# Quadcopter drone with direction-finding antenna array

## Who needs it
- Field teams of public spectrum regulators, who buy by tender. They look for faulty and unlicensed transmitters that can't be located from the ground.
- The drone carries an antenna array and its receiver, and sends live video and its satellite position.

## Targets
- 200 aircraft a year.
- Hovers for 17 minutes fully equipped.
- Take-off mass at most 3.2 kg, so that one officer can carry it with its case.
- For gusts: lift of at least 1.8 times its weight for ten seconds, also near the end of the charge.
- At most 700 mm wide, 600 mm long and 350 mm high in flight, over turning propellers, raised aerials and anything that hangs below.
- Four upright aerials at the corners of a level square, 130 to 165 mm on a side. All tall aerials fold or come off by hand.
- The four aerial feeders equal in length within 5 mm.

## Use
- Outdoors in dry weather, up to 40 °C.
- Starts from and lands on firm, level ground without a stand.

## Must fit
- The regulators' receiver board: 90 x 170 x 1.6 mm, 5 V, 11 W. It has five SMA sockets 29 mm apart on one long edge and two USB-C sockets on a short edge. Each short edge has two notches, 12 x 14.5 mm and 54 mm apart; the socket edge has one, 12 x 5 mm. Eight M3 holes fix it. Four inputs serve the array.
- Connectors of the array and video aerials: SMA, to IEC 61169-15.

## Service
- Propellers, arms and motor bearings can be replaced singly with hand tools.
- Spare parts for ten years.

## Who makes it
- A small drone maker with electronics assembly, machining, sheet cutting and polymer printing. Outside firms do moulding, casting, forming, heat treatment and coating, and distributors supply motor parts, radio parts, cells and fasteners.

**Design reasoning**

## From 17 minutes aloft to loads

1. **Weight and load cases.** I start with a budget of 2,500 g, 530 W and 0.28 h. As dimensioned, the parts come to an estimated 2,850 g and 600 W in hover, so I design for those.
   - Hover: 2.85 x 9.81 / 4 = 7.0 N a rotor.
   - Structure: 40 N of full thrust at one motor.
   - Hard landing: five times the weight, 140 N.

## Rotors that leave room for a body

2. **Ten-inch propellers.**
   - Twelve-inch ones need 2 x 305 + 12 = 622 mm of length, over the 600 allowed.
   - Eight-inch ones fit, but hover power rises as 10/8, to 750 W.
   - Eleven-inch ones would just fit at 570 mm, but ask 1.1^5 = 1.6 times the torque at the same speed. They are a later way to gain endurance.
3. **Wider than long.** Motors stand 334 mm apart across and 266 mm along.
   - Along the body, the discs clear each other by 12 mm.
   - Across, they leave 80 mm. The 46 mm top plate lies at blade height and clears them by 17 mm a side; the 58 mm satellite board at the tail, which lies lower, clears them by 11 mm in plan.
   - A square of 266 mm would leave only 12 mm for the body.

## An array that stands over the discs

4. **Pack as pedestal.** The aerials stand 103 mm from the array's middle, which gives a square of 103 x √2 = 146 mm. That places them over the discs, so they must be above the blades. The bracket lies on the battery pack, more than 40 mm above the blades. A 100 mm mast on top would bring the paddle tips to about 389 mm, over the limit.
5. **Receiver below, pack above.** With the pack below, the aircraft would land on its cells. The feeders run in the bracket's troughs, arch over it and drop on the left to the sockets. They are a matched RG316 set, 285 ±1 mm. The fifth socket has a terminator.
6. **Printed cross.** The PETG bracket has arms 19 x 13 mm. Printing forms its troughs, tie tunnels and jack seats in one piece. Bought hinged paddles fold outward through 90°.

## Arms that come off singly

7. **Separate arms between two plates.** A one-piece frame would be scrapped with one bent arm. Each arm has an outer screw and an inner fork round a stack screw.
8. **7075-T6, 7 mm thick and 14 mm wide.**
   - Stress at the outer screw hole: 40 x 164.5 / (14.8 x 7² / 6) = 54 MPa. The hole's edge sees at most three times that, 163 MPa, against a yield of about 500.
   - Stiffness decides: 40 x 160³ / (3 x 71,700 x 400) = 1.9 mm at the motor. At 5 mm thick it would be 5.2 mm.
   - An arm rings at about 60 Hz, which the rotors pass on the way to hover. Sideways it rings at 60 x 14 / 7 = 120 Hz, close above hover's 104 turns a second and within the range for gusts. A run-up must measure that shake before release; if it is too strong, the arm's width must change.
   - Carbon plate would be lighter. Aluminium takes tapped threads and pressed nuts, and our shop routes it. I pay for that in endurance.

## Motors that can be rebuilt

9. **Own motors round a bought 31 x 15 mm stator.** A bought motor ties ten years of spares to one supplier's type. Here one end screw frees the rotor, and the bearings are standard 685.
10. **Torque.** With an assumed thrust coefficient of 0.13, hover takes about 104 turns a second. All 150 W at the shaft would be 150 / 652 = 0.23 N m, against 0.26 lasting. At 2.2 times the lift it is 0.51, against a peak of 0.62. The structure's 40 N is the thrust at 15,000 rpm, 7.0 x (250 / 104)²; the peak torque may not reach that, so the load is on the safe side.
11. **Flux ring.** Half of a magnet's 5.8 mm width at 1 T gives 2.9 T mm. A 1.75 mm wall carries that at 1.7 T; 1.2 mm would need 2.4 T and saturate. That leaves 1 mm for the magnets.

## Energy and current

12. **Twelve 21700 cells, six in series and two in parallel.** They give 21.6 V, 10 Ah and 216 Wh. Each gives 45 A and, at an estimated 69 g, stores 5.0 x 3.6 / 0.069 = 261 Wh/kg, more than usual pouch packs. With 4.2 Ah cells the pack would hold 181 Wh and hover for 181 x 0.82 / 600 = 0.25 h, about 15 minutes. A third parallel row adds 414 g and brings the aircraft to 3.26 kg, over the limit.
13. **Limits.** The flight controller holds the motors' total to 60 A lasting and 90 A for ten seconds. A 60 A time-lag fuse follows the XT60 plug.

## Eleven watts in a closed box

14. **Finned housing.** The 6061 housing measures 113 x 177 x 22 mm with its lid. Its 13 grooves, 10 mm deep, have about 0.045 m² of side wall. At 10 W/m²K, 11 W warms it by 11 / 0.45 = 24 K. A soft pad under each tuner leads the heat into the floor.

## Bay, tail and leads

15. **A 35 mm bay.** The transmitter stands 14.4 mm high and the control receiver hangs 13 mm down over it, which leaves 7.6 mm. Speed and flight controllers share a stack on rubber grommets.
16. **Tail.** A printed mount carries the satellite tray and the video aerial; a clip below holds the control dipole.
17. **Leads.** Motor leads run along the arms under ties. The flight controller's six sockets differ in series or pin count, so no plug fits a wrong one.

## How it is made
- Plates and arms: routed 7075, anodised. Flat outlines need no tooling at 200 a year.
- Outer edges of plates, arms, receiver housing and lid, fins included: chamfered by 0.4 mm. Left square, they could cut a hand.
- Motor bases and caps: turned, then milled. Rings, shafts and module spacers: turned; the shafts also hardened and ground.
- Receiver housing: milled. Lid, copper strips, card, foam, rubber and the pack's polycarbonate covers: laser cut. Cell spacers: routed ABS.
- Bracket, holders and clips: filament-printed PETG.
- Flight controller and satellite board: four-layer FR4, assembled in house.
- Bought: stators, magnets, bearings, propellers, cells, aerials, speed controller, computer, camera, fasteners.

## Order of assembly
1. Build the motors; balance each bell.
2. Press nuts into the middle plate; add standoffs and dipole clip.
3. Hang the bottom plate, slide in the arms, tighten, and bolt on the motors.
4. Fit electronics and leads, then camera mount, tail mount and top plate.
5. Close the receiver housing and hang it on its spacers.
6. Add satellite tray and video aerial, then pack, array and propellers.

**To change an arm:** take off the receiver housing, unbolt the motor, cut the lead ties, remove the arm's screw, ease the stack screw and slide the arm out.

## Check against the brief

| Target | Verdict |
|---|---|
| 200 a year | Not shown yet: no made part needs its own mould or die, but 800 motors a year are about 16 a week, and their shop hours must be worked out |
| 17 minutes | To be tested: 12 x 3.6 x 5.0 x 0.82 / 600 = 0.295 h, 17.7 minutes, with 82% of the charge used. That is only 4% to spare on an estimated 600 W, so a timed hover must confirm it; the 5.0 Ah cells may cost more than 4.2 Ah ones |
| 3.2 kg | Met by estimate, 2.85 kg; to be weighed |
| Lift 1.8 times weight | To be tested; (90 x 21.6 / 600)^(2/3) = 2.2, and 1.9 at 18 V |
| 700 x 600 x 350 mm | Met: 588 x 520 x 301 mm |
| Aerial square, folding | Met: 146 mm; paddles fold, the video aerial unscrews |
| Feeders within 5 mm | Met: 2 mm at most |
| 40 °C | To be tested, receiver, motor bells and the sleeved cells first |
| Landing without a stand | To be tested: only the wire aerial hangs below the fins; the next lowest part, the control dipole's tip, stays 25.6 - 23.5 = 2.1 mm above them |
| Receiver board, SMA | Met: the pocket leaves the 90 x 170 mm board 1 mm at each end and about 0.3 mm at the tightest corners of its notches; the eight M3 holes and the sockets' 29 mm agree, and the SMA threads are 1/4-36 UNS |
| Single replacement | Met for propellers and arms; to be tested for the bearings, which are pressed in |
| Ten years of spares | Open: depends on a stock of stators, whose number must be worked out and agreed with the supplier |

**Trade-offs I accept, unless a change is named**
- It lands on the receiver's fins, and the wire aerial bends aside. Ties round the housing would hold nothing and put their locks 4.6 mm below the fins, so it has none. The computer's USB lead is only about 65 mm long and turns straight up from its plug; a long one could hang in a loop, about 14 mm below the fins.
- The frame is open and its boards are uncoated, so rain is excluded.
- **Missed:** the pack has no fuse or cut-out of its own, and the plug is the only hard disconnect. A short in its leads could set it on fire, so the 60 A fuse must move to the start of the plus lead, at the pack's nose end; from there the lead runs past all the cells to the tail.
- Changing the pack means releasing two ties and a strap and lifting off the array.
- Thin magnets leave less margin against heat. This stays open until the bells are tested at 40 °C; if they run too hot, the magnets' grade or thickness must change.

**To do next.** All of these hold up the release:
1. Find room for the fuse in the pack's nose end; the model that follows still has it in the bay. It is 8 mm thick and the foam at the nose only 2 mm, and the plus strip's tab bars the lead's way back to the tail.
2. Measure the arms' sideways shake in a run-up, then try landings.
3. Weigh sample cells and time a hover on them.

design.py (build123d, millimetres) builds the pieces and their assembly, and ends with product, the parts list, where each made piece names the folder of its shop programs. Its other words: bodies: what moves as one, the first standing still; joins: how the copies of a body hold; joints: a tree, each at 0 in the pose drawn; holds_by: the pair that keeps a setting, or hand, or load; stops: copies that meet at the end of a range; cables: drawn only; order: each copy with the way it comes from, and how far; show: about six seconds of the product at work; yearly: how many are made in a year; spec: the ratings, loads, sizes and flows of such a product; drives: what moves each axis; balances: it walks, flies, swims or balances. Part 1 of 3:

FILE: design.py
"""Ten-inch quadcopter with a four-paddle antenna array. The nose points to +y, the tail with its stem antenna to -y."""

import math

from build123d import *


# ---- Layout
HOVER = 23.5  # in flight: the module's underside above the tip of the hanging whip
TRACK, WHEELBASE = 334, 266  # between motors, across and along
ARM_ANGLE = math.degrees(math.atan2(WHEELBASE, TRACK))
MOTOR_R = math.hypot(TRACK, WHEELBASE) / 2
CORNERS = [(-1, -1), (1, -1), (1, 1), (-1, 1)]  # rotors 1 to 4; 1 and 3 turn clockwise
BLADE_ANGLES = [66, 0, 3, 70]
M3_CLEAR, M2_CLEAR, PRESS_NUT_HOLE = 3.4, 2.4, 4.2
STACK_PITCH = 30.5  # standard controller stack pattern
SMA_D, SMA_PITCH, SMA_HEX, SMA_GRIP = 6.35, 0.706, 8, 4  # SMA, 1/4-36 UNS

# ---- Frame
ARM_T = 7
BOTTOM_T = MIDDLE_T = TOP_T = 2.28
ARM_W, ROOT_W, PAD_W, NOSE_W, NOSE = 14, 18, 26, 10, 25
ROOT_FIT = 3.2  # the arm's hole and fork, on M3 screws
ROOT_GAP = 0.2  # between neighbouring arm roots
BEVEL = 0.4  # on the outer edges of arms, plates and module, which could cut a hand
CLAMP_R = 49  # outer clamp screw, along the arm
BAY_H, STANDOFF_HEX, STANDOFF_D, STANDOFF_THREAD = 35, 4.5, 5.2, 9  # M3 standoff: across its flats, and over its corners
NOSE_POST, MID_POST, TAIL_POST = (17, 132), (18, 56), (10, -116)
BODY_W, BODY_NOSE, BODY_TAIL = 46, 146, -123
HANGER = (27, 76)  # module screws
SPACER_D, SPACER_H, PILOT_D, PILOT_H, PILOT_HOLE = 7.5, 12.5, 5.1, 1.2, 5.4
LEAD_SLOT = (0, -94, 18, 20)  # x, y, width, length of the top plate's slot for the power leads

# ---- Radio module
MODULE_W, MODULE_L, MODULE_H, LID_T, MODULE_R = 113, 177, 22, 1.52, 1.5
HOUSING_H = MODULE_H - LID_T
GROOVES, GROOVE_PITCH, GROOVE_W, GROOVE_DEPTH, GROOVE_X = 11, 7.1, 5.556, 10, -30.5
GROOVE_XS = [GROOVE_X + GROOVE_PITCH * k for k in range(GROOVES)]
BLIND_XS, BLIND_L = (GROOVE_XS[0] - GROOVE_PITCH, GROOVE_XS[-1] + GROOVE_PITCH), 160  # the outermost grooves stop short of the ends
GUARD_W, GUARD_L, GUARD_R = 8, 10, 4.5  # a corner stands out at each end of the row of sockets
SOCKET_X = GUARD_W - MODULE_W / 2
SOCKET_PITCH, SOCKET_Z, SOCKET_OUT = 29, 16.9, 8.5
SOCKET_FLATS, SOCKET_NOTCH, FLANGE_W, FLANGE_T = 5.6, 5.8, 9.5, 2
SOCKET_YS = [SOCKET_PITCH * k for k in range(-2, 3)]
MODULE_WALL, POCKET_R, BOSS, MID_BOSS_Y = 2.5, 3.5, 9, SOCKET_PITCH / 2
LEDGE_Z, FLOOR_Z, RECESS_X, RIB_W = 13.5, 11.5, (-39, 47), 6
LID_SCREWS = [*[(a * (MODULE_W - BOSS) / 2, b * (MODULE_L - BOSS) / 2) for a, b in CORNERS], (SOCKET_X + BOSS / 2, MID_BOSS_Y), ((MODULE_W - BOSS) / 2, MID_BOSS_Y)]
HOUSING_THREAD, HOUSING_DRILL = 7.5, 8.5  # depths
THERMAL_PAD_X, THERMAL_PAD = GROOVE_XS[2], (40, 16, 2.5)  # one under each tuner, squeezed by a fifth between two screws
RIB_YS = [SOCKET_PITCH * (k + 0.5) for k in range(-3, 3)]
RADIO_SCREWS = [(THERMAL_PAD_X, y) for y in RIB_YS] + [(GROOVE_XS[-1], y) for y in (RIB_YS[0], RIB_YS[-1])]  # tapped through into a groove, sealed by thread lock
USB_XS, USB_Z, USB_NOTCH, USB_SILL = (-39, -15), 16.7, 10, 14.5
RADIO_EDGES, BOARD_T = (SOCKET_X + MODULE_WALL + FLANGE_T, 46), 1.6

# ---- Heights
LID_Z = HOVER + MODULE_H
MIDDLE_Z = LID_Z + SPACER_H
ARM_Z = MIDDLE_Z - ARM_T
BOTTOM_Z = ARM_Z - BOTTOM_T
DECK_Z = MIDDLE_Z + MIDDLE_T
TOP_Z = DECK_Z + BAY_H

# ---- Motor 3115, heights above the arm
BELL_D, RING_WALL, RING_Z, RING_H = 37.2, 1.75, 8, 18  # the ring's wall carries half of each pole's flux
RIM_Z, CONE_Z, SEAT_Z, SEAT_D = 29.3, 32.5, 35, 14
CEILING_Z, SPIGOT_H, SPIGOT_WALL, GLUE_GAP = 28, 1.7, 1, 0.04
WINDOWS, WINDOW_R, SPOKE_W, WINDOW_CORNER = 6, (7.8, 15.2), 3, 1.7
FOOT_T, FOOT_R, BOLT_CIRCLE, NECK_D = 3.5, 13, 19, 15.4  # four M3 on a 19 mm circle
STATOR_D, STATOR_H, STATOR_Z, STATOR_BORE, SLOTS, TOOTH_W = 31, 15, 9.5, 14, 12, 2.6
COIL_R, COIL_HEAD = (9.3, 14.4), 2.5
POLES, AIR_GAP, MAGNET_ARC = 14, 0.3, 21
MAGNET_TOP, DIVIDER_W, DIVIDER_H = RING_Z + RING_H - SPIGOT_H, 1.2, 1.5  # the cap's teeth between the magnets
BEARING_BORE, BEARING_D, BEARING_W, BEARING_ZS, SHOULDER_D = 5, 11, 5, (4, 21), 9  # 685
BEARING_SEAT = BEARING_D - 0.015  # N7
JOURNAL = BEARING_BORE - 0.008  # g6: it slides through both bearings, and the O-ring presses their inner rings toward the collar
TUBE_TOP = BEARING_ZS[1] + BEARING_W
SHAFT_FOOT, SHAFT_TOP, THREAD_Z = 3.2, 51, 41.5  # M5 x 0.8 propeller shaft
COLLAR_D, BELL_BORE, PRESS = 6.8, 6, 0.03
LAND_D, LAND_Z = 7.6, TUBE_TOP + 0.5  # above the bearing's shield the collar widens, to carry the cap under the propeller nut's clamp
END_THREAD, END_DRILL = 6.5, 8.5  # depths
LEAD_IN = 0.3
LEAD_SLEEVE = ((MOTOR_R - 17, 4.7), (MOTOR_R - 31, 2.3))  # its ends: along the arm, and above it

# ---- Propeller 10 x 4.5, three blades
PROP_PITCH, ROOT_SLOPE, BLADE_Z, BLADE_EDGE, CAMBER = 114, 0.4, 4.9, 0.8, 0.04
HUB_D, HUB_H, HUB_BORE, HUB_DRAFT = 18, 8.5, 5.1, 1
CORE_HOLES, CORE_CIRCLE, CORE_D, CORE_DEPTH = 6, 11.6, 2.8, 6.2
BLADE = [  # radius, width in plan, thickness, sweep
    (6, 9, 3.6, 0), (13, 11, 3.3, 0), (22, 15, 2.9, 0.3), (33, 19, 2.6, 0.8), (46, 21, 2.4, 1.2), (62, 22, 2.1, 1.4), (78, 21, 1.8, 1.2),
    (93, 18.5, 1.6, 0.6), (106, 15.5, 1.4, -0.3), (116, 12, 1.2, -1.3), (123, 8, 1.1, -2.3), (127, 4, 1, -3.2)]

# ---- Pack, 6S2P of 21700 cells
PACK_W, PACK_H, PACK_R, SLEEVE_T = 70, 47, 8, 0.3
OVAL_W, OVAL_H = 61, 33
CELL_D, CELL_L, CELL_PITCH, STRIP_T, STRIP_W = 21.6, 70.3, 22.6, 0.3, 10
CELL_END = 1.5 * STRIP_T + CELL_L
CARD_T, END_PAD_T, COVER_T = 0.3, 2, 0.5  # over the strips at each end, from the inside out
CARD_AT, END_T = CELL_END + STRIP_T, CARD_T + END_PAD_T + COVER_T
PACK_L = 2 * (CARD_AT + END_T + SLEEVE_T)
COMB_T, COMB_YS, LEAD_X, MINUS_X, LEAD_HOLE = 3, (-60, -12, 12, 60), -31, -25, 4.2
TAB_W, TAB_REACH = 8, 10.6  # solder tabs
CHANNEL_D, DUCT_W, TAP_EXIT_X = 7.5, 9, -19.6  # the ways for the balance wires
PACK_PAD_T = 3  # 1.35 above the screw heads, of which strap and landing take 0.4
STRAP_T, STRAP_W, STRAP_Y = 1.5, 20, 40
PACK_Z = TOP_Z + TOP_T + PACK_PAD_T + PACK_H / 2
TIE_W, TIE_T, SMALL_TIE_W, SMALL_TIE_T = 3.6, 1.2, 2.5, 1
HUB_TIE_Y, FORK_TIE_Y = 4, -38  # from the bracket's middle
TUNNEL_Z, TUNNEL_R, TUNNEL_H, TUNNEL_W = 3.2, 4, 1.8, 4.6  # for the tail tie
PLUG_AT, PLUG_SLANT, PLUG_PINS = (-1, -99, PACK_Z + 5), 40, 7.2  # XT60
BALANCE_AT, BALANCE_SLANT = (-42, -88, PACK_Z - 2), -20

# ---- Antenna array
BRACKET_Z = PACK_Z + PACK_H / 2 + STRAP_T
ARRAY_Y, ARRAY_R, BEAM_W, BEAM_H, BLOCK_L, BLOCK_H = 5, 103, 19, 13, 18, 26
BRACKET_R = ARRAY_R + 1
FEED_Z, TROUGH_W, CHANNEL_W, CHANNEL_L, SLIT_W = 11.5, 10.2, 12.6, 10, 1.2
NOTCH_D, NOTCH_NECK, NOTCH_IN, NOTCH_DEPTH, BLOCK_EDGE, CROTCH_R = 4.4, 2.8, 4.2, 5, 2, 10
BULKHEAD_T = 3  # the wall across each trough, clamped between jack and paddle
BARREL_D, PADDLE_W, PADDLE_T, PADDLE_L, PADDLE_HEEL = 12, 16.5, 4.2, 135, 6.5
SEAM_Z, GRIP_Z, RIB_ZS = 12, 25, (34, 39.5, 45)
STUB_D, STUB_L, KNUCKLE, TONGUE_T, TONGUE_H = 10, 33, 9, 4, 8
FEED_TIE_R, COAX_D = 72, 2.5
BUNDLE_AT = (-43, -3, TOP_Z + 4)

# ---- Tail
STEM_Y, STEM_TOP, STEM_D = -128, HOVER + 277, 3.6
HOLDER_BACK, HOLDER_TOP, HOLDER_W, NECK_W, WINDOW_W, WINDOW_H, ROOF_T = -137, HOVER + 107, 20.6, 11, 12, 19, 4
MOUNT_W, MOUNT_FRONT, MOUNT_BACK, FORK_FRONT = 28, -111, -134, -124
PRINT_PLAY, SLIDE_PLAY = 0.2, 0.4  # where screws draw it shut; over the standoffs
CROSS_Y, TRAY_Z, TRAY_T, TRAY_TONGUE = -129, DECK_Z + 6, 4, 7
CROSS_ZS = (TRAY_Z + TRAY_TONGUE / 2, DECK_Z + 20, DECK_Z + 28)
NUT_POCKET = 3
JACK_HEX_H, JACK_L = 2, 13  # the stem's jack; its hexagon is sunk in the holder's roof
JACK_Z = HOLDER_TOP - ROOF_T + JACK_HEX_H
STEM_PLUG_Z = JACK_Z + JACK_L - SMA_GRIP
GNSS_Y, GNSS_W, GNSS_HOLES, GNSS_Z = -172, 58, 50, DECK_Z + 16
GNSS_PLUG_XS = (-15, -2)
PATCH_W, PATCH_T, TOP_PATCH_W, TOP_PATCH_T = 36, 4.2, 25, 4.2
FEED_Y, FEED_PIN, FEED_HOLE = 2.5, 0.9, 1.1  # the patch's pin
DIPOLE_Y, DIPOLE_Z, DIPOLE_L, DIPOLE_HUB, DIPOLE_ROOT, DIPOLE_ANGLES = -131, HOVER + 27, 73, 5, 4.4, (27, 199)
CLIP_W, CLIP_L, CLIP_EAR = 13, 23, 4
WHIP_AT, WHIP_SLEEVE, WHIP_D, WHIP_LEAN = (-19, -92), 3, 1.2, 6
BARB = 0.3  # holds the dipole's rubber stalk and the whip's rubber sleeve
CAPACITOR_X, CAPACITOR_Y, CAPACITOR_D, CAPACITOR_L = -17, -99, 12.5, 21

# ---- Bay
STACK_W, STACK_HOLE, PRESS_NUT_H = 43, 4, 1.5
GROMMET_H = 7.2  # 8 free, squeezed by its locknut
ESC_Z = DECK_Z + PRESS_NUT_H + (GROMMET_H - BOARD_T) / 2
FC_Z = ESC_Z + GROMMET_H
PHASE_PITCH, POWER_PAD_X = 4.6, 4.5
FC_PLUGS = {"esc": (-4, 1), "camera": (6.5, 1), "gnss": (4.5, -1), "receiver": (-5.5, -1)}  # JST SH: x and edge (nose 1, tail -1)
FC_SIDE_PLUGS = {"video": -4.5, "computer": 4.5}  # JST GH: y on the right edge
GH_PITCH, GH_WIRE_Z = 1.25, 2.2  # JST GH; its wires above the board
BOARD_CORNER = 3
VTX_Y, VTX_W = -85, 36
COMPUTER_Y, COMPUTER_HOLES, COMPUTER_LIFT = 92.5, (23, 58), 4  # Raspberry Pi Zero pattern
HEADER_X, HEADER_H, HEADER_PITCH, HEADER_ROWS = -12, 2.5, 2.54, 20  # Raspberry Pi 40-pin header, pin 1 inboard at the tail
CAMERA_Y, CAMERA_Z, CAMERA_W, CHEEK_T = 146, DECK_Z + 21, 19, 3  # 19 mm micro camera
REGULATOR_AT, RECEIVER_AT, TAPE_T = (-19.5, 86), (-16.5, -73.5), 1
FUSE_Y, FUSE_L, FUSE_H = -46, 27, 8  # in the plus lead
BRANCH_FUSE_AT, BRANCH_FUSE_L = (-19, -13), 27  # in the regulator's plus lead
WIRE_D, INNER_TIE_R, OUTER_TIE_RS = 2.7, 84, (169, 121, 139, 161)  # 16 AWG


def square(pitch, x=0, y=0):
    return [(x + a * pitch / 2, y + b * pitch / 2) for a, b in CORNERS]


def spun(u, v, angle):
    c, s = math.cos(math.radians(angle)), math.sin(math.radians(angle))
    return u * c - v * s, u * s + v * c


def spot(place, *point):
    return tuple((place * Pos(*point)).position)


STACK_HOLES = square(STACK_PITCH)
VTX_HOLES = square(STACK_PITCH, y=VTX_Y)
ROOT_TIP = ROOT_W / 2 * math.tan(math.radians(ARM_ANGLE)) + ROOT_GAP
CLAMP_AT = spun(CLAMP_R, 0, ARM_ANGLE)
CLAMP_HOLES = [(a * CLAMP_AT[0], b * CLAMP_AT[1]) for a, b in CORNERS]
POSTS = [(s * x, y) for x, y in (NOSE_POST, MID_POST, (MID_POST[0], -MID_POST[1]), TAIL_POST) for s in (-1, 1)]
HANGERS = [(a * HANGER[0], b * HANGER[1]) for a, b in CORNERS]
COMPUTER_SCREWS = [(a * COMPUTER_HOLES[0] / 2, COMPUTER_Y + b * COMPUTER_HOLES[1] / 2) for a, b in CORNERS]
FOOT_HOLES = [spun(BOLT_CIRCLE / 2, 0, 45 + 90 * k) for k in range(4)]
CELLS = [(c * CELL_PITCH, r * CELL_PITCH / 2) for c in (-1, 0, 1) for r in (-1, 1)]
CHANNELS = [(-CELL_PITCH / 2, 0), (CELL_PITCH / 2, 0)]
UP = (Align.CENTER, Align.CENTER, Align.MIN)


# ---- Sketches
def outline(corners, plane=Plane.XY):
    """A closed outline through corners (x, y) or (x, y, radius)."""
    radii = [c[2] if len(c) > 2 else 0 for c in corners]
    with BuildSketch(plane) as sketch:
        with BuildLine():
            if any(radii):
                FilletPolyline(*[c[:2] for c in corners], radius=radii, close=True)
            else:
                Polyline(*corners, close=True)
        make_face()
    return sketch.sketch


def both_sides(half):
    """The corners of the right half, followed by their mirror images."""
    return half + [(-c[0], *c[1:]) for c in reversed(half)]


def box_corners(x0, x1, y0, y1, r):
    return [(x0, y0, r), (x1, y0, r), (x1, y1, r), (x0, y1, r)]


def section(profile):
    """Half the section of a round piece, from (radius, z)."""
    return outline(profile, Plane.XZ)


def hexagon(flats, z=0, turn=0):
    with BuildSketch(Plane.XY.offset(z)) as sketch:
        RegularPolygon(flats / 2, 6, major_radius=False, rotation=turn)
    return sketch.sketch


def band(circles, thickness):
    """A taut band round circles (x, y, r), listed anticlockwise."""
    pairs = list(zip(circles, circles[1:] + circles[:1]))
    leaves = [math.degrees(math.atan2(b[1] - a[1], b[0] - a[0]) - math.acos((a[2] - b[2]) / math.dist(a[:2], b[:2]))) for a, b in pairs]
    with BuildSketch() as sketch:
        for grow, mode in ((thickness, Mode.ADD), (0, Mode.SUBTRACT)):
            with BuildLine():
                for k, (a, b) in enumerate(pairs):
                    CenterArc(a[:2], a[2] + grow, leaves[k - 1], (leaves[k] - leaves[k - 1]) % 360)
                    Line(*[Vector(c[:2]) + Vector(spun(c[2] + grow, 0, leaves[k])) for c in (a, b)])
            make_face(mode=mode)
    return sketch.sketch


def edge_at(x, y, sx, sy):
    """The small circle by which a band turns round a square edge that points to (sx, sy)."""
    return x - 0.14 * sx, y - 0.14 * sy, 0.2


def bevel_at(x, y, sx, sy):
    """The same for a bevelled edge; the band lies on both faces."""
    return x - BEVEL * sx, y - BEVEL * sy, BEVEL


def through(points, d):
    """Holes right through the piece in hand."""
    with Locations(*points):
        Cylinder(d / 2, 200, mode=Mode.SUBTRACT)


# ---- Frame
def arm_outline():
    """The root is mitred to its neighbours."""
    low = math.tan(math.radians(ARM_ANGLE))
    side = [(56, ROOT_W / 2, 20), (78, ARM_W / 2, 20), (MOTOR_R - 22, ARM_W / 2, 10), (MOTOR_R - 10, PAD_W / 2, 10),
            (MOTOR_R + 10, PAD_W / 2, 10), (MOTOR_R + 17, NOSE_W / 2 + 2, 6), (MOTOR_R + NOSE, NOSE_W / 2, 3)]
    root = [(ROOT_TIP, ROOT_W / 2, 1), (ROOT_TIP, (ROOT_GAP - ROOT_TIP) * low, 1), (ROOT_W / 2 / low + ROOT_GAP, -ROOT_W / 2, 2)]
    return outline(root + [(u, -v, r) for u, v, r in side] + side[::-1])


def arm_fork():
    """It slides onto the stack screw, so an arm comes out between the plates once its own screw is out and that one is eased."""
    (u, v), half = spun(STACK_PITCH / 2, STACK_PITCH / 2, -ARM_ANGLE), ROOT_FIT / 2
    flank = [(ROOT_TIP - 4, half + 2, 1.5), (ROOT_TIP + 2, half, 2), (u + 2, half, 1.5)]
    return outline([(x, v - y, r) for x, y, r in flank] + [(x, v + y, r) for x, y, r in flank[::-1]])


def make_arm():
    """One piece for all four corners: two of them lie turned over."""
    with BuildPart() as arm:
        extrude(arm_outline(), ARM_T, dir=(0, 0, 1))
        chamfer(arm.edges().filter_by(Plane.XY), BEVEL)
        extrude(arm_fork(), ARM_T, dir=(0, 0, 1), mode=Mode.SUBTRACT)
        through([(CLAMP_R, 0)], ROOT_FIT)
        through([(MOTOR_R + u, v) for u, v in FOOT_HOLES], M3_CLEAR)
        through([(MOTOR_R, 0)], 11)  # room under the shaft's end screw
    return arm.part


def clamp_ear():
    """Corners of the plate's ear over the nose right arm, anticlockwise."""
    return [(*spun(CLAMP_R + 7, v, ARM_ANGLE), 6) for v in (-9, 9)]


def make_bottom_plate():
    quarter = [(27, 9, 8), *clamp_ear(), (12, 28, 8)]
    with BuildPart() as plate:
        extrude(outline(both_sides([(x, -y, r) for x, y, r in quarter[::-1]] + quarter)), BOTTOM_T, dir=(0, 0, 1))
        chamfer(plate.edges().filter_by(Plane.XY), BEVEL)
        through(STACK_HOLES + CLAMP_HOLES, M3_CLEAR)
    return plate.part


def make_middle_plate():
    edge, (hx, hy) = BODY_W / 2, HANGER
    quarter = [(32, 11, 10), *clamp_ear(), (hx + 6, 44, 5), (hx + 6, hy + 4, 4), (edge, hy + 12, 5)]
    tail = [(TAIL_POST[0] + 6, BODY_TAIL, 4), (TAIL_POST[0] + 6, TAIL_POST[1] + 3, 4), (edge, TAIL_POST[1] + 10, 4)]
    with BuildPart() as plate:
        extrude(outline(both_sides(tail + [(x, -y, r) for x, y, r in quarter[::-1]] + quarter + [(edge, BODY_NOSE, 7)])), MIDDLE_T, dir=(0, 0, 1))
        chamfer(plate.edges().filter_by(Plane.XY), BEVEL)
        through(STACK_HOLES + CLAMP_HOLES, PRESS_NUT_HOLE)
        through(POSTS + HANGERS, M3_CLEAR)
        through(VTX_HOLES, 3)  # tapped: the screws of transmitter and computer stand in the plate as studs
        through(COMPUTER_SCREWS, 2.5)
        through([WHIP_AT], WHIP_SLEEVE)
        for y, length in ((COMPUTER_Y, 44), (VTX_Y, 22)):  # windows
            extrude(outline(box_corners(-8, 8, y - length / 2, y + length / 2, 4)), MIDDLE_T, dir=(0, 0, 1), mode=Mode.SUBTRACT)
    return plate.part


def make_top_plate():
    edge, (x, y, w, l) = BODY_W / 2, LEAD_SLOT
    half = [(TAIL_POST[0] + 5, TAIL_POST[1] - 5, 4), (TAIL_POST[0] + 5, TAIL_POST[1] + 4, 3), (edge, TAIL_POST[1] + 11, 4), (edge, NOSE_POST[1] + 7, 6)]
    windows = [box_corners(x - w / 2, x + w / 2, y - l / 2, y + l / 2, 4)]
    for at in (-26, 26, 94):  # crossed braces
        windows += [[(0, at + 3 * s, 2), (12, at + 21 * s, 2), (-12, at + 21 * s, 2)] for s in (-1, 1)]
        windows += [[(3.5 * s, at, 2), (15 * s, at - 17, 2), (15 * s, at + 17, 2)] for s in (-1, 1)]
    with BuildPart() as plate:
        extrude(outline(both_sides(half)), TOP_T, dir=(0, 0, 1))
        chamfer(plate.edges().filter_by(Plane.XY), BEVEL)
        through(POSTS, M3_CLEAR)
        for window in windows:
            extrude(outline(window), TOP_T, dir=(0, 0, 1), mode=Mode.SUBTRACT)
    return plate.part


def make_standoff():
    with BuildPart() as post:
        extrude(hexagon(STANDOFF_HEX), BAY_H)
        with Locations((0, 0, 0), (0, 0, BAY_H)):
            Cylinder(1.5, 2 * STANDOFF_THREAD, mode=Mode.SUBTRACT)
    return post.part


def make_module_spacer():
    """Its pilot stands in a hole of the module's lid."""
    r, bore, pilot, c, h = SPACER_D / 2, M3_CLEAR / 2, PILOT_D / 2, LEAD_IN, SPACER_H
    with BuildPart() as spacer:
        revolve(section([(bore, -PILOT_H), (pilot - c, -PILOT_H), (pilot, c - PILOT_H), (pilot, 0), (r, 0), (r, h - c), (r - c, h), (bore, h)]), Axis.Z)
    return spacer.part


# ---- Motor and propeller
def foot_outline():
    lobe = [(FOOT_R, -3.2, 2.9), (FOOT_R, 3.2, 2.9), (5.5, 5.5, 4)]
    return outline([(*spun(u, v, 45 + 90 * k), r) for k in range(4) for u, v, r in lobe])


def make_motor_base():
    seat, tube, c = BEARING_SEAT / 2, (STATOR_BORE - GLUE_GAP) / 2, LEAD_IN
    with BuildPart() as base:
        extrude(foot_outline(), FOOT_T, dir=(0, 0, 1))
        revolve(section([(0, FOOT_T), (NECK_D / 2, FOOT_T), (NECK_D / 2, STATOR_Z), (tube, STATOR_Z), (tube, TUBE_TOP - c), (tube - c, TUBE_TOP), (0, TUBE_TOP)]), Axis.Z)
        revolve(section([(0, 0), (seat + c, 0), (seat, c), (seat, BEARING_ZS[0] + BEARING_W), (SHOULDER_D / 2, BEARING_ZS[0] + BEARING_W), (SHOULDER_D / 2, BEARING_ZS[1]),
                         (seat, BEARING_ZS[1]), (seat, TUBE_TOP - c), (seat + c, TUBE_TOP), (0, TUBE_TOP)]), Axis.Z, mode=Mode.SUBTRACT)
        through(FOOT_HOLES, 3)
    return base.part


def stator_plan():
    with BuildSketch() as plan:
        Circle(STATOR_D / 2)
        Circle(COIL_R[1] + 0.1, mode=Mode.SUBTRACT)
        with PolarLocations(STATOR_D / 2, SLOTS, 180 / SLOTS):
            Rectangle(4, 1.8, mode=Mode.SUBTRACT)
        with PolarLocations(sum(COIL_R) / 2, SLOTS):
            Rectangle(COIL_R[1] - COIL_R[0] + 1, TOOTH_W)
        Circle(COIL_R[0] - 0.1)
        Circle(STATOR_BORE / 2, mode=Mode.SUBTRACT)
    return plan.sketch


def make_stator_core():
    with BuildPart() as core:
        extrude(stator_plan(), STATOR_H)
        Cone(STATOR_BORE / 2 + 0.2, STATOR_BORE / 2 - 0.2, 0.4, align=UP, mode=Mode.SUBTRACT)
    return core.part


def make_stator_winding():
    """Twelve coils, and the ring of their links under them."""
    inner, outer = COIL_R[0], COIL_R[1] - 0.4
    with BuildPart() as coil:
        for r in (inner, outer):
            with BuildSketch(Plane.YZ.offset(r)):
                with Locations((0, STATOR_H / 2)):
                    RectangleRounded(2 * r * math.tan(math.pi / SLOTS) - 0.4, STATOR_H + 2 * COIL_HEAD, 2)
        loft()
        Box(2 * STATOR_D, TOOTH_W, STATOR_H, align=UP, mode=Mode.SUBTRACT)
    with BuildPart() as winding:
        with PolarLocations(0, SLOTS):
            add(coil.part)
        revolve(section(box_corners(inner + 0.7, inner + 1.9, 0.3 - COIL_HEAD, 1.3 - COIL_HEAD, 0)), Axis.Z)
    return winding.part


def bell_window():
    """A window between two spokes, about +x."""
    half, (inner, outer) = 180 / WINDOWS, WINDOW_R
    with BuildSketch() as window:
        Circle(outer)
        Circle(inner, mode=Mode.SUBTRACT)
        with Locations((SPOKE_W / 2 / math.sin(math.radians(half)), 0)):
            Polygon((0, 0), spun(BELL_D, 0, -half), spun(BELL_D, 0, half), align=None, mode=Mode.INTERSECT)
        fillet(window.vertices(), WINDOW_CORNER)
    return window.sketch


def make_bell_cap():
    spigot, top, lip, c = BELL_D / 2 - RING_WALL - GLUE_GAP / 2, RING_Z + RING_H, MAGNET_TOP - DIVIDER_H, LEAD_IN
    with BuildPart() as cap:
        revolve(section([(BELL_BORE / 2 + c, CEILING_Z), (spigot - SPIGOT_WALL, CEILING_Z), (spigot - SPIGOT_WALL, lip), (spigot - c, lip),
                         (spigot, lip + c), (spigot, top), (BELL_D / 2, top), (BELL_D / 2, RIM_Z), (SEAT_D / 2, CONE_Z), (SEAT_D / 2, SEAT_Z - c),
                         (SEAT_D / 2 - c, SEAT_Z), (BELL_BORE / 2, SEAT_Z), (BELL_BORE / 2, CEILING_Z + c)]), Axis.Z)
        with BuildSketch(Plane.XY.offset(lip)):  # a seat for each magnet
            Circle(BELL_D / 2)
            with PolarLocations(spigot, POLES, 180 / POLES):
                Rectangle(4 * SPIGOT_WALL, DIVIDER_W, mode=Mode.SUBTRACT)
        extrude(amount=DIVIDER_H, mode=Mode.SUBTRACT)
        for k in range(WINDOWS):
            extrude(bell_window().rotate(Axis.Z, 360 * k / WINDOWS), SEAT_Z, mode=Mode.SUBTRACT)
    return cap.part


def make_flux_ring():
    outer, inner, c = BELL_D / 2, BELL_D / 2 - RING_WALL, 0.2
    with BuildPart() as ring:
        revolve(section([(inner, 0), (outer - c, 0), (outer, c), (outer, RING_H - c), (outer - c, RING_H), (inner + c, RING_H), (inner, RING_H - c)]), Axis.Z)
    return ring.part


def make_magnet():
    with BuildPart() as magnet:
        revolve(section(box_corners(STATOR_D / 2 + AIR_GAP, BELL_D / 2 - RING_WALL - GLUE_GAP, 0, STATOR_H, 0)), Axis.Z, MAGNET_ARC)
    return magnet.part


def make_motor_shaft():
    r, journal, seat, c = BEARING_BORE / 2, JOURNAL / 2, (BELL_BORE + PRESS) / 2, LEAD_IN
    with BuildPart() as shaft:
        revolve(section([(1.5, SHAFT_FOOT), (journal - c, SHAFT_FOOT), (journal, SHAFT_FOOT + c), (journal, TUBE_TOP),
                         (COLLAR_D / 2, TUBE_TOP), (COLLAR_D / 2, LAND_Z), (LAND_D / 2, LAND_Z), (LAND_D / 2, CEILING_Z), (seat, CEILING_Z),
                         (seat, SEAT_Z - 0.5 - c), (seat - c, SEAT_Z - 0.5), (r, SEAT_Z - 0.5), (r, SHAFT_TOP - 0.6), (r - 0.6, SHAFT_TOP), (0, SHAFT_TOP),
                         (0, SHAFT_FOOT + END_DRILL), (1.25, SHAFT_FOOT + END_DRILL), (1.25, SHAFT_FOOT + END_THREAD), (1.5, SHAFT_FOOT + END_THREAD)]), Axis.Z)
    return shaft.part


def make_lead_sleeve():
    with BuildPart() as sleeve:
        with BuildSketch():
            SlotCenterToCenter(2 * WIRE_D + 0.2, WIRE_D + 0.9)
            SlotCenterToCenter(2 * WIRE_D + 0.2, WIRE_D + 0.1, mode=Mode.SUBTRACT)
        extrude(amount=math.dist(*LEAD_SLEEVE))
    return sleeve.part


def camber_line(row, s):
    """(y, z) on the blade's middle line, from the leading edge (s = 0) to the trailing edge (s = 1)."""
    r, width, _, sweep = row
    rise = width * min(PROP_PITCH / (2 * math.pi * r), ROOT_SLOPE)
    return sweep + width * (0.5 - s), BLADE_Z + rise * (0.5 - s) + 4 * CAMBER * width * s * (1 - s)


def blade_section(row):
    steps = (0, 0.06, 0.16, 0.3, 0.5, 0.75, 1)
    half = [(BLADE_EDGE + (row[2] - BLADE_EDGE) * 3.85 * s ** 0.75 * (1 - s) ** 1.3) / 2 for s in steps]
    middle = [camber_line(row, s) for s in steps]
    upper, lower = ([(y, z + side * h) for (y, z), h in zip(middle, half)] for side in (1, -1))
    with BuildSketch(Plane.YZ.offset(row[0])) as sketch:
        with BuildLine():
            Spline(*upper)
            Line(upper[-1], lower[-1])
            Spline(*lower[::-1])
            Line(lower[0], upper[0])
        make_face()
    return sketch.sketch


def make_propeller_ccw():
    with BuildPart() as blade:
        loft([blade_section(row) for row in BLADE])
    with BuildPart() as propeller:
        Cone(HUB_D / 2, HUB_D / 2 - HUB_H * math.tan(math.radians(HUB_DRAFT)), HUB_H, align=UP)
        with PolarLocations(0, 3):
            add(blade.part)
        with PolarLocations(CORE_CIRCLE / 2, CORE_HOLES, 180 / CORE_HOLES):
            Cone(CORE_D / 2, CORE_D / 2 - 0.15, CORE_DEPTH, align=UP, mode=Mode.SUBTRACT)
        through([(0, 0)], HUB_BORE)
    return propeller.part


def make_propeller_cw():
    with BuildPart() as propeller:
        add(make_propeller_ccw())
        mirror(about=Plane.XZ, mode=Mode.REPLACE)
    return propeller.part


# ---- Radio module
def boss_corners(wall, reach, middle):
    """Corners (out, along) where the pocket's side, running the positive way, passes a screw boss."""
    return [(wall, middle - BOSS / 2, POCKET_R), (reach, middle - BOSS / 2, 2.5), (reach, middle + BOSS / 2, 2.5), (wall, middle + BOSS / 2, POCKET_R)]


def housing_pockets():
    """Each pocket's outline and floor: the board's room, and a recess under each tuner. A boss under each spacer takes the landing load."""
    left, x, y, bx, by = SOCKET_X + MODULE_WALL, MODULE_W / 2 - MODULE_WALL, MODULE_L / 2 - MODULE_WALL, MODULE_W / 2 - BOSS, MODULE_L / 2 - BOSS
    hangers = [(u, v, r) for side in (-1, 1) for v, u, r in boss_corners(y, HANGER[1] - BOSS / 2, side * HANGER[0])]
    end = [(left, y, POCKET_R), *hangers, (bx, y, POCKET_R), (bx, by, 2.5), (x, by, POCKET_R)]
    room = [(u, -v, r) for u, v, r in end] + boss_corners(x, bx, MID_BOSS_Y) + end[::-1] + boss_corners(left, SOCKET_X + BOSS, MID_BOSS_Y)[::-1]
    recesses = [box_corners(*RECESS_X, a + RIB_W / 2, b - RIB_W / 2, 2 * POCKET_R + 1) for a, b in zip(RIB_YS, RIB_YS[1:])]
    return [(outline(room), LEDGE_Z), *[(outline(recess), FLOOR_Z) for recess in recesses]]


def module_outline():
    x, y = MODULE_W / 2, MODULE_L / 2
    half = [(x, y, MODULE_R), (-x, y, MODULE_R), (-x, y - GUARD_L, MODULE_R), (SOCKET_X, y - GUARD_L, GUARD_R)]
    return outline(half + [(u, -v, r) for u, v, r in half[::-1]])


def make_module_housing():
    flare = math.sqrt(2) * (GROOVE_W / 2 + BEVEL)  # a square of this side, set on its corner, bevels both edges of a groove
    with BuildPart() as housing:
        extrude(module_outline(), HOUSING_H, dir=(0, 0, 1))
        with BuildSketch():
            with Locations(*[(x, 0) for x in BLIND_XS]):
                SlotOverall(BLIND_L, GROOVE_W, rotation=90)
        extrude(amount=GROOVE_DEPTH, mode=Mode.SUBTRACT)
        chamfer(housing.edges().group_by(Axis.Z)[0], BEVEL)
        for pocket, floor in housing_pockets():
            extrude(pocket.translate((0, 0, floor)), HOUSING_H, dir=(0, 0, 1), mode=Mode.SUBTRACT)
        with BuildSketch():
            with Locations(*[(x, 0) for x in GROOVE_XS]):
                Rectangle(GROOVE_W, 2 * MODULE_L)
            with Locations(*[(x, side * MODULE_L / 2) for x in GROOVE_XS for side in (-1, 1)]):
                Rectangle(flare, flare, rotation=45)
        extrude(amount=GROOVE_DEPTH, mode=Mode.SUBTRACT)
        with Locations(*[(x, 0, 0) for x in GROOVE_XS]):
            Box(flare, 2 * MODULE_L, flare, rotation=(0, 45, 0), mode=Mode.SUBTRACT)
        with Locations(*[(SOCKET_X, y, LEDGE_Z) for y in SOCKET_YS]):
            Box(2 * MODULE_WALL + 1, SOCKET_NOTCH, HOUSING_H, align=UP, mode=Mode.SUBTRACT)
        with Locations(*[(x, MODULE_L / 2, USB_SILL) for x in USB_XS]):
            Box(USB_NOTCH, 2 * MODULE_WALL + 1, HOUSING_H, align=UP, mode=Mode.SUBTRACT)
        with Locations(*[(x, y, HOUSING_H) for x, y in LID_SCREWS + HANGERS]):
            Cylinder(1.5, 2 * HOUSING_THREAD, mode=Mode.SUBTRACT)
            Cylinder(1.25, 2 * HOUSING_DRILL, mode=Mode.SUBTRACT)
        through(RADIO_SCREWS, 3)
    return housing.part


def make_module_lid():
    with BuildPart() as lid:
        extrude(module_outline(), LID_T, dir=(0, 0, 1))
        chamfer(lid.edges().group_by(Axis.Z)[-1], BEVEL)
        through(LID_SCREWS, M3_CLEAR)
        through(HANGERS, PILOT_HOLE)
    return lid.part


def make_radio_board():
    """Five shielded tuners with their converters, a clock, a hub and two USB-C sockets."""
    end = MODULE_L / 2 - MODULE_WALL - 1
    with BuildPart() as board:
        extrude(outline(box_corners(*RADIO_EDGES, -end, end, 1)), BOARD_T, dir=(0, 0, 1))
        with GridLocations(2 * HANGER[0], 2 * end, 2, 2):
            Box(BOSS + 3, 2 * (end - HANGER[1]) + BOSS + 2, BOARD_T, align=UP, mode=Mode.SUBTRACT)
        with Locations((SOCKET_X, MID_BOSS_Y)):
            Box(2 * BOSS + 1, BOSS + 3, BOARD_T, align=UP, mode=Mode.SUBTRACT)
        through(RADIO_SCREWS, M3_CLEAR)
        for x, size in ((-23, (30, 20, 3)), (-2, (7, 7, 1))):
            with Locations(*[(x, y, BOARD_T) for y in SOCKET_YS]):
                Box(*size, align=UP)
        with Locations((28, 0, BOARD_T), (28, 40, BOARD_T)):
            Box(12, 12, 1.4, align=UP)
        with Locations(*[(x, MODULE_L / 2 - 4, USB_Z - LEDGE_Z) for x in USB_XS]):
            Box(9, 8, 3.2)
            with Locations((0, 1, 0)):
                Box(8.3, 7, 2.5, mode=Mode.SUBTRACT)
    return board.part


def make_sma_socket():
    """Bulkhead socket at the board's edge; z = 0 is the housing's outer face. Its flats lie in the notch, and its nut draws the flange against the wall."""
    inside, below = MODULE_WALL + FLANGE_T, SOCKET_Z - LEDGE_Z - BOARD_T
    with BuildPart() as socket:
        with Locations((0, 0, -inside)):
            Cylinder(SMA_D / 2, inside + SOCKET_OUT, align=UP)
            Box(SOCKET_FLATS, 2 * SMA_D, inside + SOCKET_OUT, align=UP, mode=Mode.INTERSECT)
            Box(FLANGE_W, SMA_D + 0.2, FLANGE_T, align=UP)
        extrude(outline(box_corners(-SMA_D / 2, SMA_D / 2, -2, below, 0), Plane.XY.offset(-inside)), 4.5, dir=(0, 0, -1))  # its foot on the board
    return socket.part


def make_sma_plug(ferrule=True):
    with BuildPart() as plug:
        extrude(hexagon(SMA_HEX), 6)
        Cylinder(2.8, 10, align=UP)
        if ferrule:
            Cylinder(1.7, 14, align=UP)
        Cylinder(SMA_D / 2, SMA_GRIP, align=UP, mode=Mode.SUBTRACT)
    return plug.part


def make_sma_jack():
    """z = 0 at the paddle's stub."""
    with BuildPart() as jack:
        revolve(section([(0, -SMA_GRIP), (SMA_D / 2, -SMA_GRIP), (SMA_D / 2, BULKHEAD_T), (2.8, BULKHEAD_T), (2.8, 10), (1.7, 10), (1.7, 14), (0, 14)]), Axis.Z)
        extrude(hexagon(SMA_HEX, BULKHEAD_T), 3)
    return jack.part


def make_cable_boot():
    with BuildPart() as boot:
        revolve(section([(1.72, 10), (2.3, 10), (2.3, 15), (1.9, 17), (1.9, 22), (1.3, 22), (1.3, 14), (1.72, 14)]), Axis.Z)
    return boot.part


def make_usb_plug():
    """Right-angle USB-C plug; it enters toward -y and its lead leaves to -x."""
    with BuildPart() as plug:
        with Locations((0, 10, 0)):
            Box(12, 20, 7)
        fillet(plug.edges().filter_by(Axis.Y), 2)
        with Locations((0, -3, 0)):
            Box(8.3, 6, 2.54)
        with Locations(Location((-11, 15, 0), (0, 90, 0))):
            Cylinder(3, 14)
    return plug.part


# ---- Pack, built with z along the cells
def make_cell():
    with BuildPart() as cell:
        revolve(section([(0, 0), (CELL_D / 2, 0, 0.5), (CELL_D / 2, CELL_L - STRIP_T, 0.3), (4.5, CELL_L - STRIP_T), (4.5, CELL_L), (0, CELL_L)]), Axis.Z)
    return cell.part


def make_cell_spacer():
    """Cut from sheet; its notch is the way for the plus lead"""
    with BuildPart() as spacer:
        extrude(pack_end(0.05, LEAD_X + LEAD_HOLE / 2, LEAD_HOLE + 0.4), COMB_T / 2, both=True)
        through(CELLS, CELL_D + 0.2)
        through(CHANNELS, CHANNEL_D)
    return spacer.part


def make_pair_strip():
    """Joins two cells; its tab reaches out between them, where an iron gets at it."""
    x, y = STRIP_W / 2, (CELL_PITCH + STRIP_W) / 2
    half = [(TAB_REACH, TAB_W / 2, 1), (x, TAB_W / 2, 1), (x, y, 1.5), (-x, y, 1.5)]
    with BuildPart() as strip:
        extrude(outline([(u, -v, r) for u, v, r in half[::-1]] + half), STRIP_T, dir=(0, 0, 1))
    return strip.part


def make_minus_strip():
    """The minus lead is soldered to its middle before it is welded to the cells."""
    return make_slab(STRIP_W, CELL_PITCH + STRIP_W, STRIP_T, 1.5)


def make_bridge_strip():
    with BuildPart() as strip:
        with BuildSketch():
            RectangleRounded(CELL_PITCH + STRIP_W, CELL_PITCH + STRIP_W, 1.5)
            RectangleRounded(CELL_PITCH - STRIP_W, CELL_PITCH - STRIP_W, 3, mode=Mode.SUBTRACT)
        extrude(amount=STRIP_T)
    return strip.part


def make_pack_insulator():
    with BuildPart() as card:
        with BuildSketch():
            RectangleRounded(CELL_PITCH + STRIP_W + 2, CELL_PITCH + STRIP_W + 6, 2)
            Circle(CHANNEL_D / 2, mode=Mode.SUBTRACT)
        extrude(amount=STRIP_T)
    return card.part


def pack_end(inset, notch_to=0, notch_w=0):
    """The outline of a layer across the pack, so far inside the sleeve, with a notch from its left edge."""
    w, h, side = PACK_W / 2 - SLEEVE_T - inset, PACK_H / 2 - SLEEVE_T - inset, notch_w / 2
    notch = [(-w, side, 0.5), (notch_to, side, 2), (notch_to, -side, 2), (-w, -side, 0.5)] if notch_w else []
    return outline(box_corners(-w, w, -h, h, PACK_R - SLEEVE_T - inset) + notch)


def make_pack_end_card():
    """Fish paper over all the strips of one end; the balance wires lie on it. At the nose it lies turned, with the leads' holes under the pad"""
    with BuildPart() as card:
        extrude(pack_end(0.2), CARD_T, dir=(0, 0, 1))
        through(CHANNELS, CHANNEL_D)
        through([(LEAD_X, 0), (MINUS_X, 0)], LEAD_HOLE)
    return card.part


def make_pack_end_pad():
    """Its notch is the duct for the leads and the balance wires"""
    with BuildPart() as pad:
        extrude(pack_end(END_T, (CELL_PITCH + DUCT_W) / 2, DUCT_W), END_PAD_T, dir=(0, 0, 1))
    return pad.part


def make_pack_nose_cover():
    with BuildPart() as cover:
        extrude(pack_end(END_T), COVER_T, dir=(0, 0, 1))
    return cover.part


def make_pack_tail_cover():
    """The two leads and the seven balance wires fill its openings."""
    with BuildPart() as cover:
        extrude(pack_end(END_T, LEAD_X + LEAD_HOLE / 2, LEAD_HOLE), COVER_T, dir=(0, 0, 1))
        through([(MINUS_X, 0)], LEAD_HOLE)
        with BuildSketch():
            with Locations((TAP_EXIT_X, 0)):
                SlotOverall(DUCT_W - 1, 2, rotation=90)
        extrude(amount=COVER_T, mode=Mode.SUBTRACT)
    return cover.part


def make_pack_sleeve():
    with BuildPart() as sleeve:
        for wall, mode in ((0, Mode.ADD), (SLEEVE_T, Mode.SUBTRACT)):
            with BuildPart(mode=mode) as block:
                with BuildSketch():
                    RectangleRounded(PACK_W - 2 * wall, PACK_H - 2 * wall, PACK_R - wall)
                extrude(amount=PACK_L / 2 - wall, both=True)
                fillet(block.edges().filter_by(Plane.XY), END_T + SLEEVE_T - wall)
        with BuildSketch():
            RectangleRounded(OVAL_W, OVAL_H, OVAL_H / 2 - 0.5)
        extrude(amount=PACK_L, both=True, mode=Mode.SUBTRACT)
        with Locations((LEAD_X, 0, PACK_L / 2)):
            Cylinder(2.2, 4 * END_T, mode=Mode.SUBTRACT)
    return sleeve.part


def make_pack_pad():
    x, (px, py) = BODY_W / 2 - 1, MID_POST
    notch = [(x, py - 4.5, 1), (px - 4.5, py - 4.5, 3), (px - 4.5, py + 4.5, 3), (x, py + 4.5, 1), (x, py + 14, 3)]  # clears the screw heads
    with BuildPart() as pad:
        extrude(outline(both_sides([(u, -v, r) for u, v, r in notch[::-1]] + notch)), PACK_PAD_T, dir=(0, 0, 1))
    return pad.part


def make_bracket_pad():
    """Lifts the bracket by the strap's thickness"""
    with BuildPart() as pad:
        extrude(outline(box_corners(-25, 25, FORK_TIE_Y + 3, STRAP_Y - STRAP_W / 2 - ARRAY_Y - 2, 4)), STRAP_T, dir=(0, 0, 1))
    return pad.part


def pack_wrap(*over):
    """Circles of a band round top plate and pack, and round what lies over them; y = 0 is the pack's middle."""
    x, y, low = PACK_W / 2 - PACK_R, PACK_H / 2 - PACK_R, TOP_Z - PACK_Z
    return [bevel_at(-BODY_W / 2, low, -1, -1), bevel_at(BODY_W / 2, low, 1, -1), (x, -y, PACK_R), (x, y, PACK_R), *over, (-x, y, PACK_R), (-x, -y, PACK_R)]


def make_pack_strap():
    with BuildPart() as strap:
        extrude(band(pack_wrap(), STRAP_T), STRAP_W / 2, both=True)
        extrude(outline(box_corners(-PACK_W / 2 - 5, -PACK_W / 2 - 1, -20, -2, 1.5)), STRAP_W / 2 + 2, both=True)  # buckle
    return strap.part


def make_tie(circles, head, width=TIE_W, thickness=TIE_T):
    """A cable tie drawn tight; head is the middle of its lock."""
    with BuildPart() as tie:
        extrude(band(circles, thickness), width / 2, both=True)
        with Locations(head):
            Box(width + 0.8, width + 0.8, width + 1.6)
    return tie.part


def make_arm_tie():
    half, wires = ARM_W / 2, [(side * (WIRE_D + 0.2), WIRE_D / 2 + 0.15, WIRE_D / 2 + 0.2) for side in (1, -1)]
    return make_tie([bevel_at(-half, -ARM_T, -1, -1), bevel_at(half, -ARM_T, 1, -1), bevel_at(half, 0, 1, 1), *wires, bevel_at(-half, 0, -1, 1)], (4, -ARM_T - 2.4))


def make_hub_tie():
    top, half = BRACKET_Z + BEAM_H - PACK_Z, HUB_TIE_Y + TIE_W / 2 + BEAM_W / math.sqrt(2) + 0.2
    return make_tie(pack_wrap(edge_at(half, top, 1, 1), edge_at(-half, top, -1, 1)), (PACK_W / 2 + 2.4, -13))


def fork_wrap():
    """The tail tie's way, through a tunnel in each of the bracket's tail arms."""
    return pack_wrap(*[(side * (PACK_W / 2 - 0.2 - TUNNEL_R), BRACKET_Z + TUNNEL_Z - TUNNEL_R - PACK_Z, TUNNEL_R) for side in (1, -1)])


def make_fork_tie():
    return make_tie(fork_wrap(), (PACK_W / 2 + 2.4, -13))


def make_power_plug(male):
    """One half of an XT60 pair; the halves meet at x = 0."""
    plan = [(-8, -4), (5.5, -4), (8, -1.5), (8, 1.5), (5.5, 4), (-8, 4)]
    nose = [(0.85 * u, (0.75 if male else 0.755) * v) for u, v in plan]
    with BuildPart() as plug:
        extrude(outline(plan, Plane.YZ), 14 if male else 8, dir=(1 if male else -1, 0, 0))
        extrude(outline(nose, Plane.YZ), 7, dir=(1, 0, 0), mode=Mode.SUBTRACT if male else Mode.ADD)
    return plug.part


def make_plug_sheath():
    with BuildPart() as sheath:
        extrude(outline(box_corners(-8.4, 8.4, -4.4, 4.4, 2), Plane.YZ), 6, dir=(1, 0, 0))
    return sheath.part

def make_plug_tie():
    """Round the pack plug's sheath, with its free tail pointing down at the top plate."""
    collar = XT60 * Location((-11, 0, 0), (0, 90, 0))
    top, foot = Vector(spot(collar, 0, -8.9, 0)), Vector(CAPACITOR_X + 2, PLUG_AT[1], TOP_Z + TOP_T)
    with BuildPart() as tie:
        with Locations(collar):
            add(make_tie([(a * 2.4, b * 6.4, 2) for a, b in CORNERS], (6.1, 0), SMALL_TIE_W, SMALL_TIE_T))
        with Locations(Plane(foot, x_dir=(0, 1, 0), z_dir=top - foot)):
            with Locations((0, 0, 0.3)):
                Box(SMALL_TIE_W, SMALL_TIE_T, (top - foot).length - 0.6, align=UP)
            with Locations((0, 0, 11)):
                Box(4.6, 4.6, 4.6)
    return tie.part


def make_balance_plug():
    with BuildPart() as plug:
        Box(19.8, 7.5, 4.2)
        with Locations((0, -3, 0)):
            with GridLocations(2.5, 0, 7, 1):
                Box(1.4, 4, 1.4, mode=Mode.SUBTRACT)
        with Locations((-7, 0, 2.4), (7, 0, 2.4)):
            Box(1, 6, 0.8)
    return plug.part


# ---- Antenna array
def make_antenna_bracket():
    inner, tunnel = BRACKET_R - BLOCK_L, band(fork_wrap(), TUNNEL_H)
    with BuildPart() as block:
        extrude(outline([(inner, 0), (BRACKET_R, 0), (BRACKET_R, BLOCK_H, 1), (inner, BLOCK_H, BLOCK_EDGE)], Plane.XZ), BEAM_W / 2, both=True)
        extrude(outline(box_corners(0, BRACKET_R, -BEAM_W / 2, BEAM_W / 2, BLOCK_EDGE)), BLOCK_H, dir=(0, 0, 1), mode=Mode.INTERSECT)
        with BuildSketch(Plane.XZ):
            with Locations((inner + NOTCH_IN, BLOCK_H - NOTCH_DEPTH + NOTCH_D / 2)):
                Circle(NOTCH_D / 2)
                Rectangle(NOTCH_NECK, NOTCH_DEPTH, align=(Align.CENTER, Align.MIN))
        extrude(amount=BEAM_W, both=True, mode=Mode.SUBTRACT)
        with Locations((inner, 0, FEED_Z)):
            Box(2 * BLOCK_L, SLIT_W, BLOCK_H, align=UP, mode=Mode.SUBTRACT)
    with BuildPart() as seat:
        with BuildSketch(Plane.YZ):
            with Locations((0, FEED_Z + BEAM_H / 2)):
                RectangleRounded(TROUGH_W, BEAM_H + TROUGH_W, 2.5)
        extrude(amount=inner)
        for width, depth, length in ((SMA_D, SMA_D + PRINT_PLAY, BULKHEAD_T), (SMA_HEX, TROUGH_W, 2 * BULKHEAD_T + 1)):  # the bulkhead round the jack's neck, and the cheeks that key its hexagon
            with BuildSketch(Plane.YZ.offset(ARRAY_R - STUB_L)):
                with Locations((0, FEED_Z + BEAM_H / 2)):
                    Rectangle(BEAM_W, 2 * BLOCK_H)
                    RectangleRounded(width + PRINT_PLAY, BEAM_H + depth, 3, mode=Mode.SUBTRACT)
            extrude(amount=-length, mode=Mode.SUBTRACT)
        with Locations(Location((inner, 0, FEED_Z), (0, 90, 0))):
            Cylinder(TROUGH_W / 2, BLOCK_L, align=UP)
        with BuildSketch(Plane.YZ.offset(inner)):  # a pointed roof over the keyhole
            with Locations((0, FEED_Z)):
                Polygon(spun(TROUGH_W / 2, 0, 50), (0, TROUGH_W / 2 / math.sin(math.radians(50))), spun(TROUGH_W / 2, 0, 130), (0, 0), align=None)
        extrude(amount=BLOCK_L)
        with Locations((BRACKET_R, 0, 0)):
            Box(2 * CHANNEL_L, CHANNEL_W, 3 * BLOCK_H)
    leg = [(inner, -BEAM_W / 2, 0), (inner, BEAM_W / 2, 0), (BEAM_W / 2, BEAM_W / 2, CROTCH_R)]
    with BuildPart() as bracket:
        extrude(outline([(*spun(u, v, 45 + 90 * k), r) for k in range(4) for u, v, r in leg]), BEAM_H, dir=(0, 0, 1))
        with PolarLocations(0, 4, 45):
            add(block.part)
            add(seat.part, mode=Mode.SUBTRACT)
        extrude(Location((0, FORK_TIE_Y, PACK_Z - BRACKET_Z), (90, 0, 0)) * tunnel, TUNNEL_W / 2, both=True, mode=Mode.SUBTRACT)
    return bracket.part


def make_knuckle_tie():
    """From the block's notch over its top, down behind the barrel and under the tongue; z = 0 at the bracket's underside."""
    notch, web, t, side = BRACKET_R - BLOCK_L + NOTCH_IN, BRACKET_R - CHANNEL_L, SMALL_TIE_T, CHANNEL_W / 2 - 0.1
    floor, crest, foot = BLOCK_H - NOTCH_DEPTH + 0.1, web + 2, FEED_Z - TONGUE_H / 2 - SMALL_TIE_W
    inside = [(notch + t / 2, floor, 0), (notch + t / 2, BLOCK_H + 0.2, 0.8), (crest, BLOCK_H + 0.2, 1.5), (crest, BLOCK_H - 4, 0), (web, BLOCK_H - 8, 0), (web, foot, 0)]
    outside = [(notch - t / 2, floor, 0), (notch - t / 2, BLOCK_H + 0.2 + t, 0.8 + t), (crest + t, BLOCK_H + 0.2 + t, 1.5 + t), *[(u + t, z, 0) for u, z, _ in inside[3:]]]
    with BuildPart() as tie:
        for way in (-1, 1):
            extrude(outline(inside + outside[::-1], Plane.XZ.offset(way * side)), SMALL_TIE_W, dir=(0, way, 0))
        with Locations((notch, 0, floor), (web + t / 2, 0, foot)):
            Box(t, 2 * side, SMALL_TIE_W, align=UP)
        with Locations((notch + 1, SMALL_TIE_W / 2 - side, BLOCK_H + 0.1)):
            Box(SMALL_TIE_W + 0.8, SMALL_TIE_W + 1.6, SMALL_TIE_W + 0.8, align=UP)
    return tie.part


def tombstone(width, z0, z1, r):
    return outline([(-width / 2, z0, 0), (width / 2, z0, 0), (width / 2, z1, r), (-width / 2, z1, r)], Plane.XZ)


def paddle_grip(swell):
    with BuildPart() as grip:
        for z, width, depth in ((GRIP_Z, BARREL_D - 0.3, BARREL_D - 0.3), (GRIP_Z + 6, PADDLE_W + 1.4, 8.6), (GRIP_Z + 28, PADDLE_W + 1, 6.6)):
            with BuildSketch(Plane.XY.offset(z)):
                RectangleRounded(width, depth + 2 * swell, depth / 2 - 0.1)
        loft(ruled=True)
    return grip.part


def make_paddle_sheath():
    """z = 0 at the knuckle's pin; the blade's plane holds x, which points outward."""
    top, r = PADDLE_L - PADDLE_HEEL, BARREL_D / 2
    with BuildPart() as blade:
        extrude(tombstone(PADDLE_W, 34, top, PADDLE_W / 2 - 0.5), PADDLE_T / 2, both=True)
        fillet(blade.edges().filter_by(Plane.XZ).filter_by(lambda e: e.center().Z > 35), PADDLE_T / 2 - 0.4)
    with BuildPart() as ribs:
        for z in RIB_ZS:
            with BuildSketch(Plane.XZ):
                SlotArc(Edge.make_three_point_arc((-4, z - 1), (0, z), (4, z - 1)), 1)
            extrude(amount=BARREL_D, both=True)
        add(paddle_grip(0.5), mode=Mode.INTERSECT)
    with BuildPart() as sheath:
        add(paddle_grip(0))
        extrude(outline([(-10, 0), (10, 0), (10, 46), (0, 53, 14), (-10, 46)], Plane.XZ), BARREL_D, both=True, mode=Mode.INTERSECT)
        revolve(section([(0, -PADDLE_HEEL), (r, -PADDLE_HEEL, 0.6), (r, SEAM_Z - 0.2), (r - 0.3, SEAM_Z), (r, SEAM_Z + 0.2), (r, GRIP_Z), (0, GRIP_Z)]), Axis.Z)
        add(blade.part)
        add(ribs.part)
        with Locations((TONGUE_H / 2, 0, TONGUE_H / 2)):  # the fork stops the tongue upright and flat
            Box(BARREL_D, TONGUE_T, BARREL_D, align=(Align.MAX, Align.CENTER, Align.MAX), mode=Mode.SUBTRACT)
        Cylinder(1.5, 2 * BARREL_D, rotation=(90, 0, 0), mode=Mode.SUBTRACT)
        extrude(tombstone(12, 36, top - 4, 5), 0.6, both=True, mode=Mode.SUBTRACT)  # room for the dipole
        Cylinder(0.9, 37, align=UP, mode=Mode.SUBTRACT)
    return sheath.part


def make_paddle_dipole():
    with BuildPart() as board:
        extrude(tombstone(11.6, 36, PADDLE_L - PADDLE_HEEL - 5, 5), 0.4, both=True)
    return board.part


def make_paddle_stub():
    with BuildPart() as stub:
        with BuildSketch(Plane.XZ):
            with Locations((-KNUCKLE, 0)):
                SlotCenterToCenter(2 * KNUCKLE, TONGUE_H)
        extrude(amount=TONGUE_T / 2, both=True)
        Cylinder(1.5, BARREL_D - 0.6, rotation=(90, 0, 0))
        with Locations(Location((-STUB_L, 0, 0), (0, 90, 0))):
            Cylinder(STUB_D / 2, STUB_L - KNUCKLE, align=UP)
            Cylinder(SMA_D / 2, SMA_GRIP, align=UP, mode=Mode.SUBTRACT)
    return stub.part


# ---- Tail and nose
def cross_holes(zs):
    with Locations(*[Location((0, CROSS_Y, z), (0, 90, 0)) for z in zs]):
        Cylinder(M3_CLEAR / 2, 2 * MOUNT_W, mode=Mode.SUBTRACT)


def make_tail_mount():
    """Slides over the tail standoffs; its fork takes the tray's tongue and the stem holder."""
    with BuildPart() as mount:
        extrude(outline([(MOUNT_BACK, DECK_Z, 0), (MOUNT_FRONT, DECK_Z, 0), (MOUNT_FRONT, TOP_Z, 0), (MOUNT_BACK, TOP_Z, 6)], Plane.YZ), MOUNT_W / 2, both=True)
        through(POSTS[-2:], STANDOFF_D + SLIDE_PLAY)
        with Locations((0, FORK_FRONT + PRINT_PLAY, TRAY_Z)):
            Box(NECK_W + PRINT_PLAY, MOUNT_W, BAY_H, align=(Align.CENTER, Align.MAX, Align.MIN), mode=Mode.SUBTRACT)
        cross_holes(CROSS_ZS)
        with BuildSketch(Plane.YZ.offset(MOUNT_W / 2)):
            with Locations(*[(CROSS_Y, z) for z in CROSS_ZS]):
                RegularPolygon((5.5 + SLIDE_PLAY) / 2, 6, major_radius=False, rotation=30)
        extrude(amount=-NUT_POCKET, mode=Mode.SUBTRACT)
    return mount.part
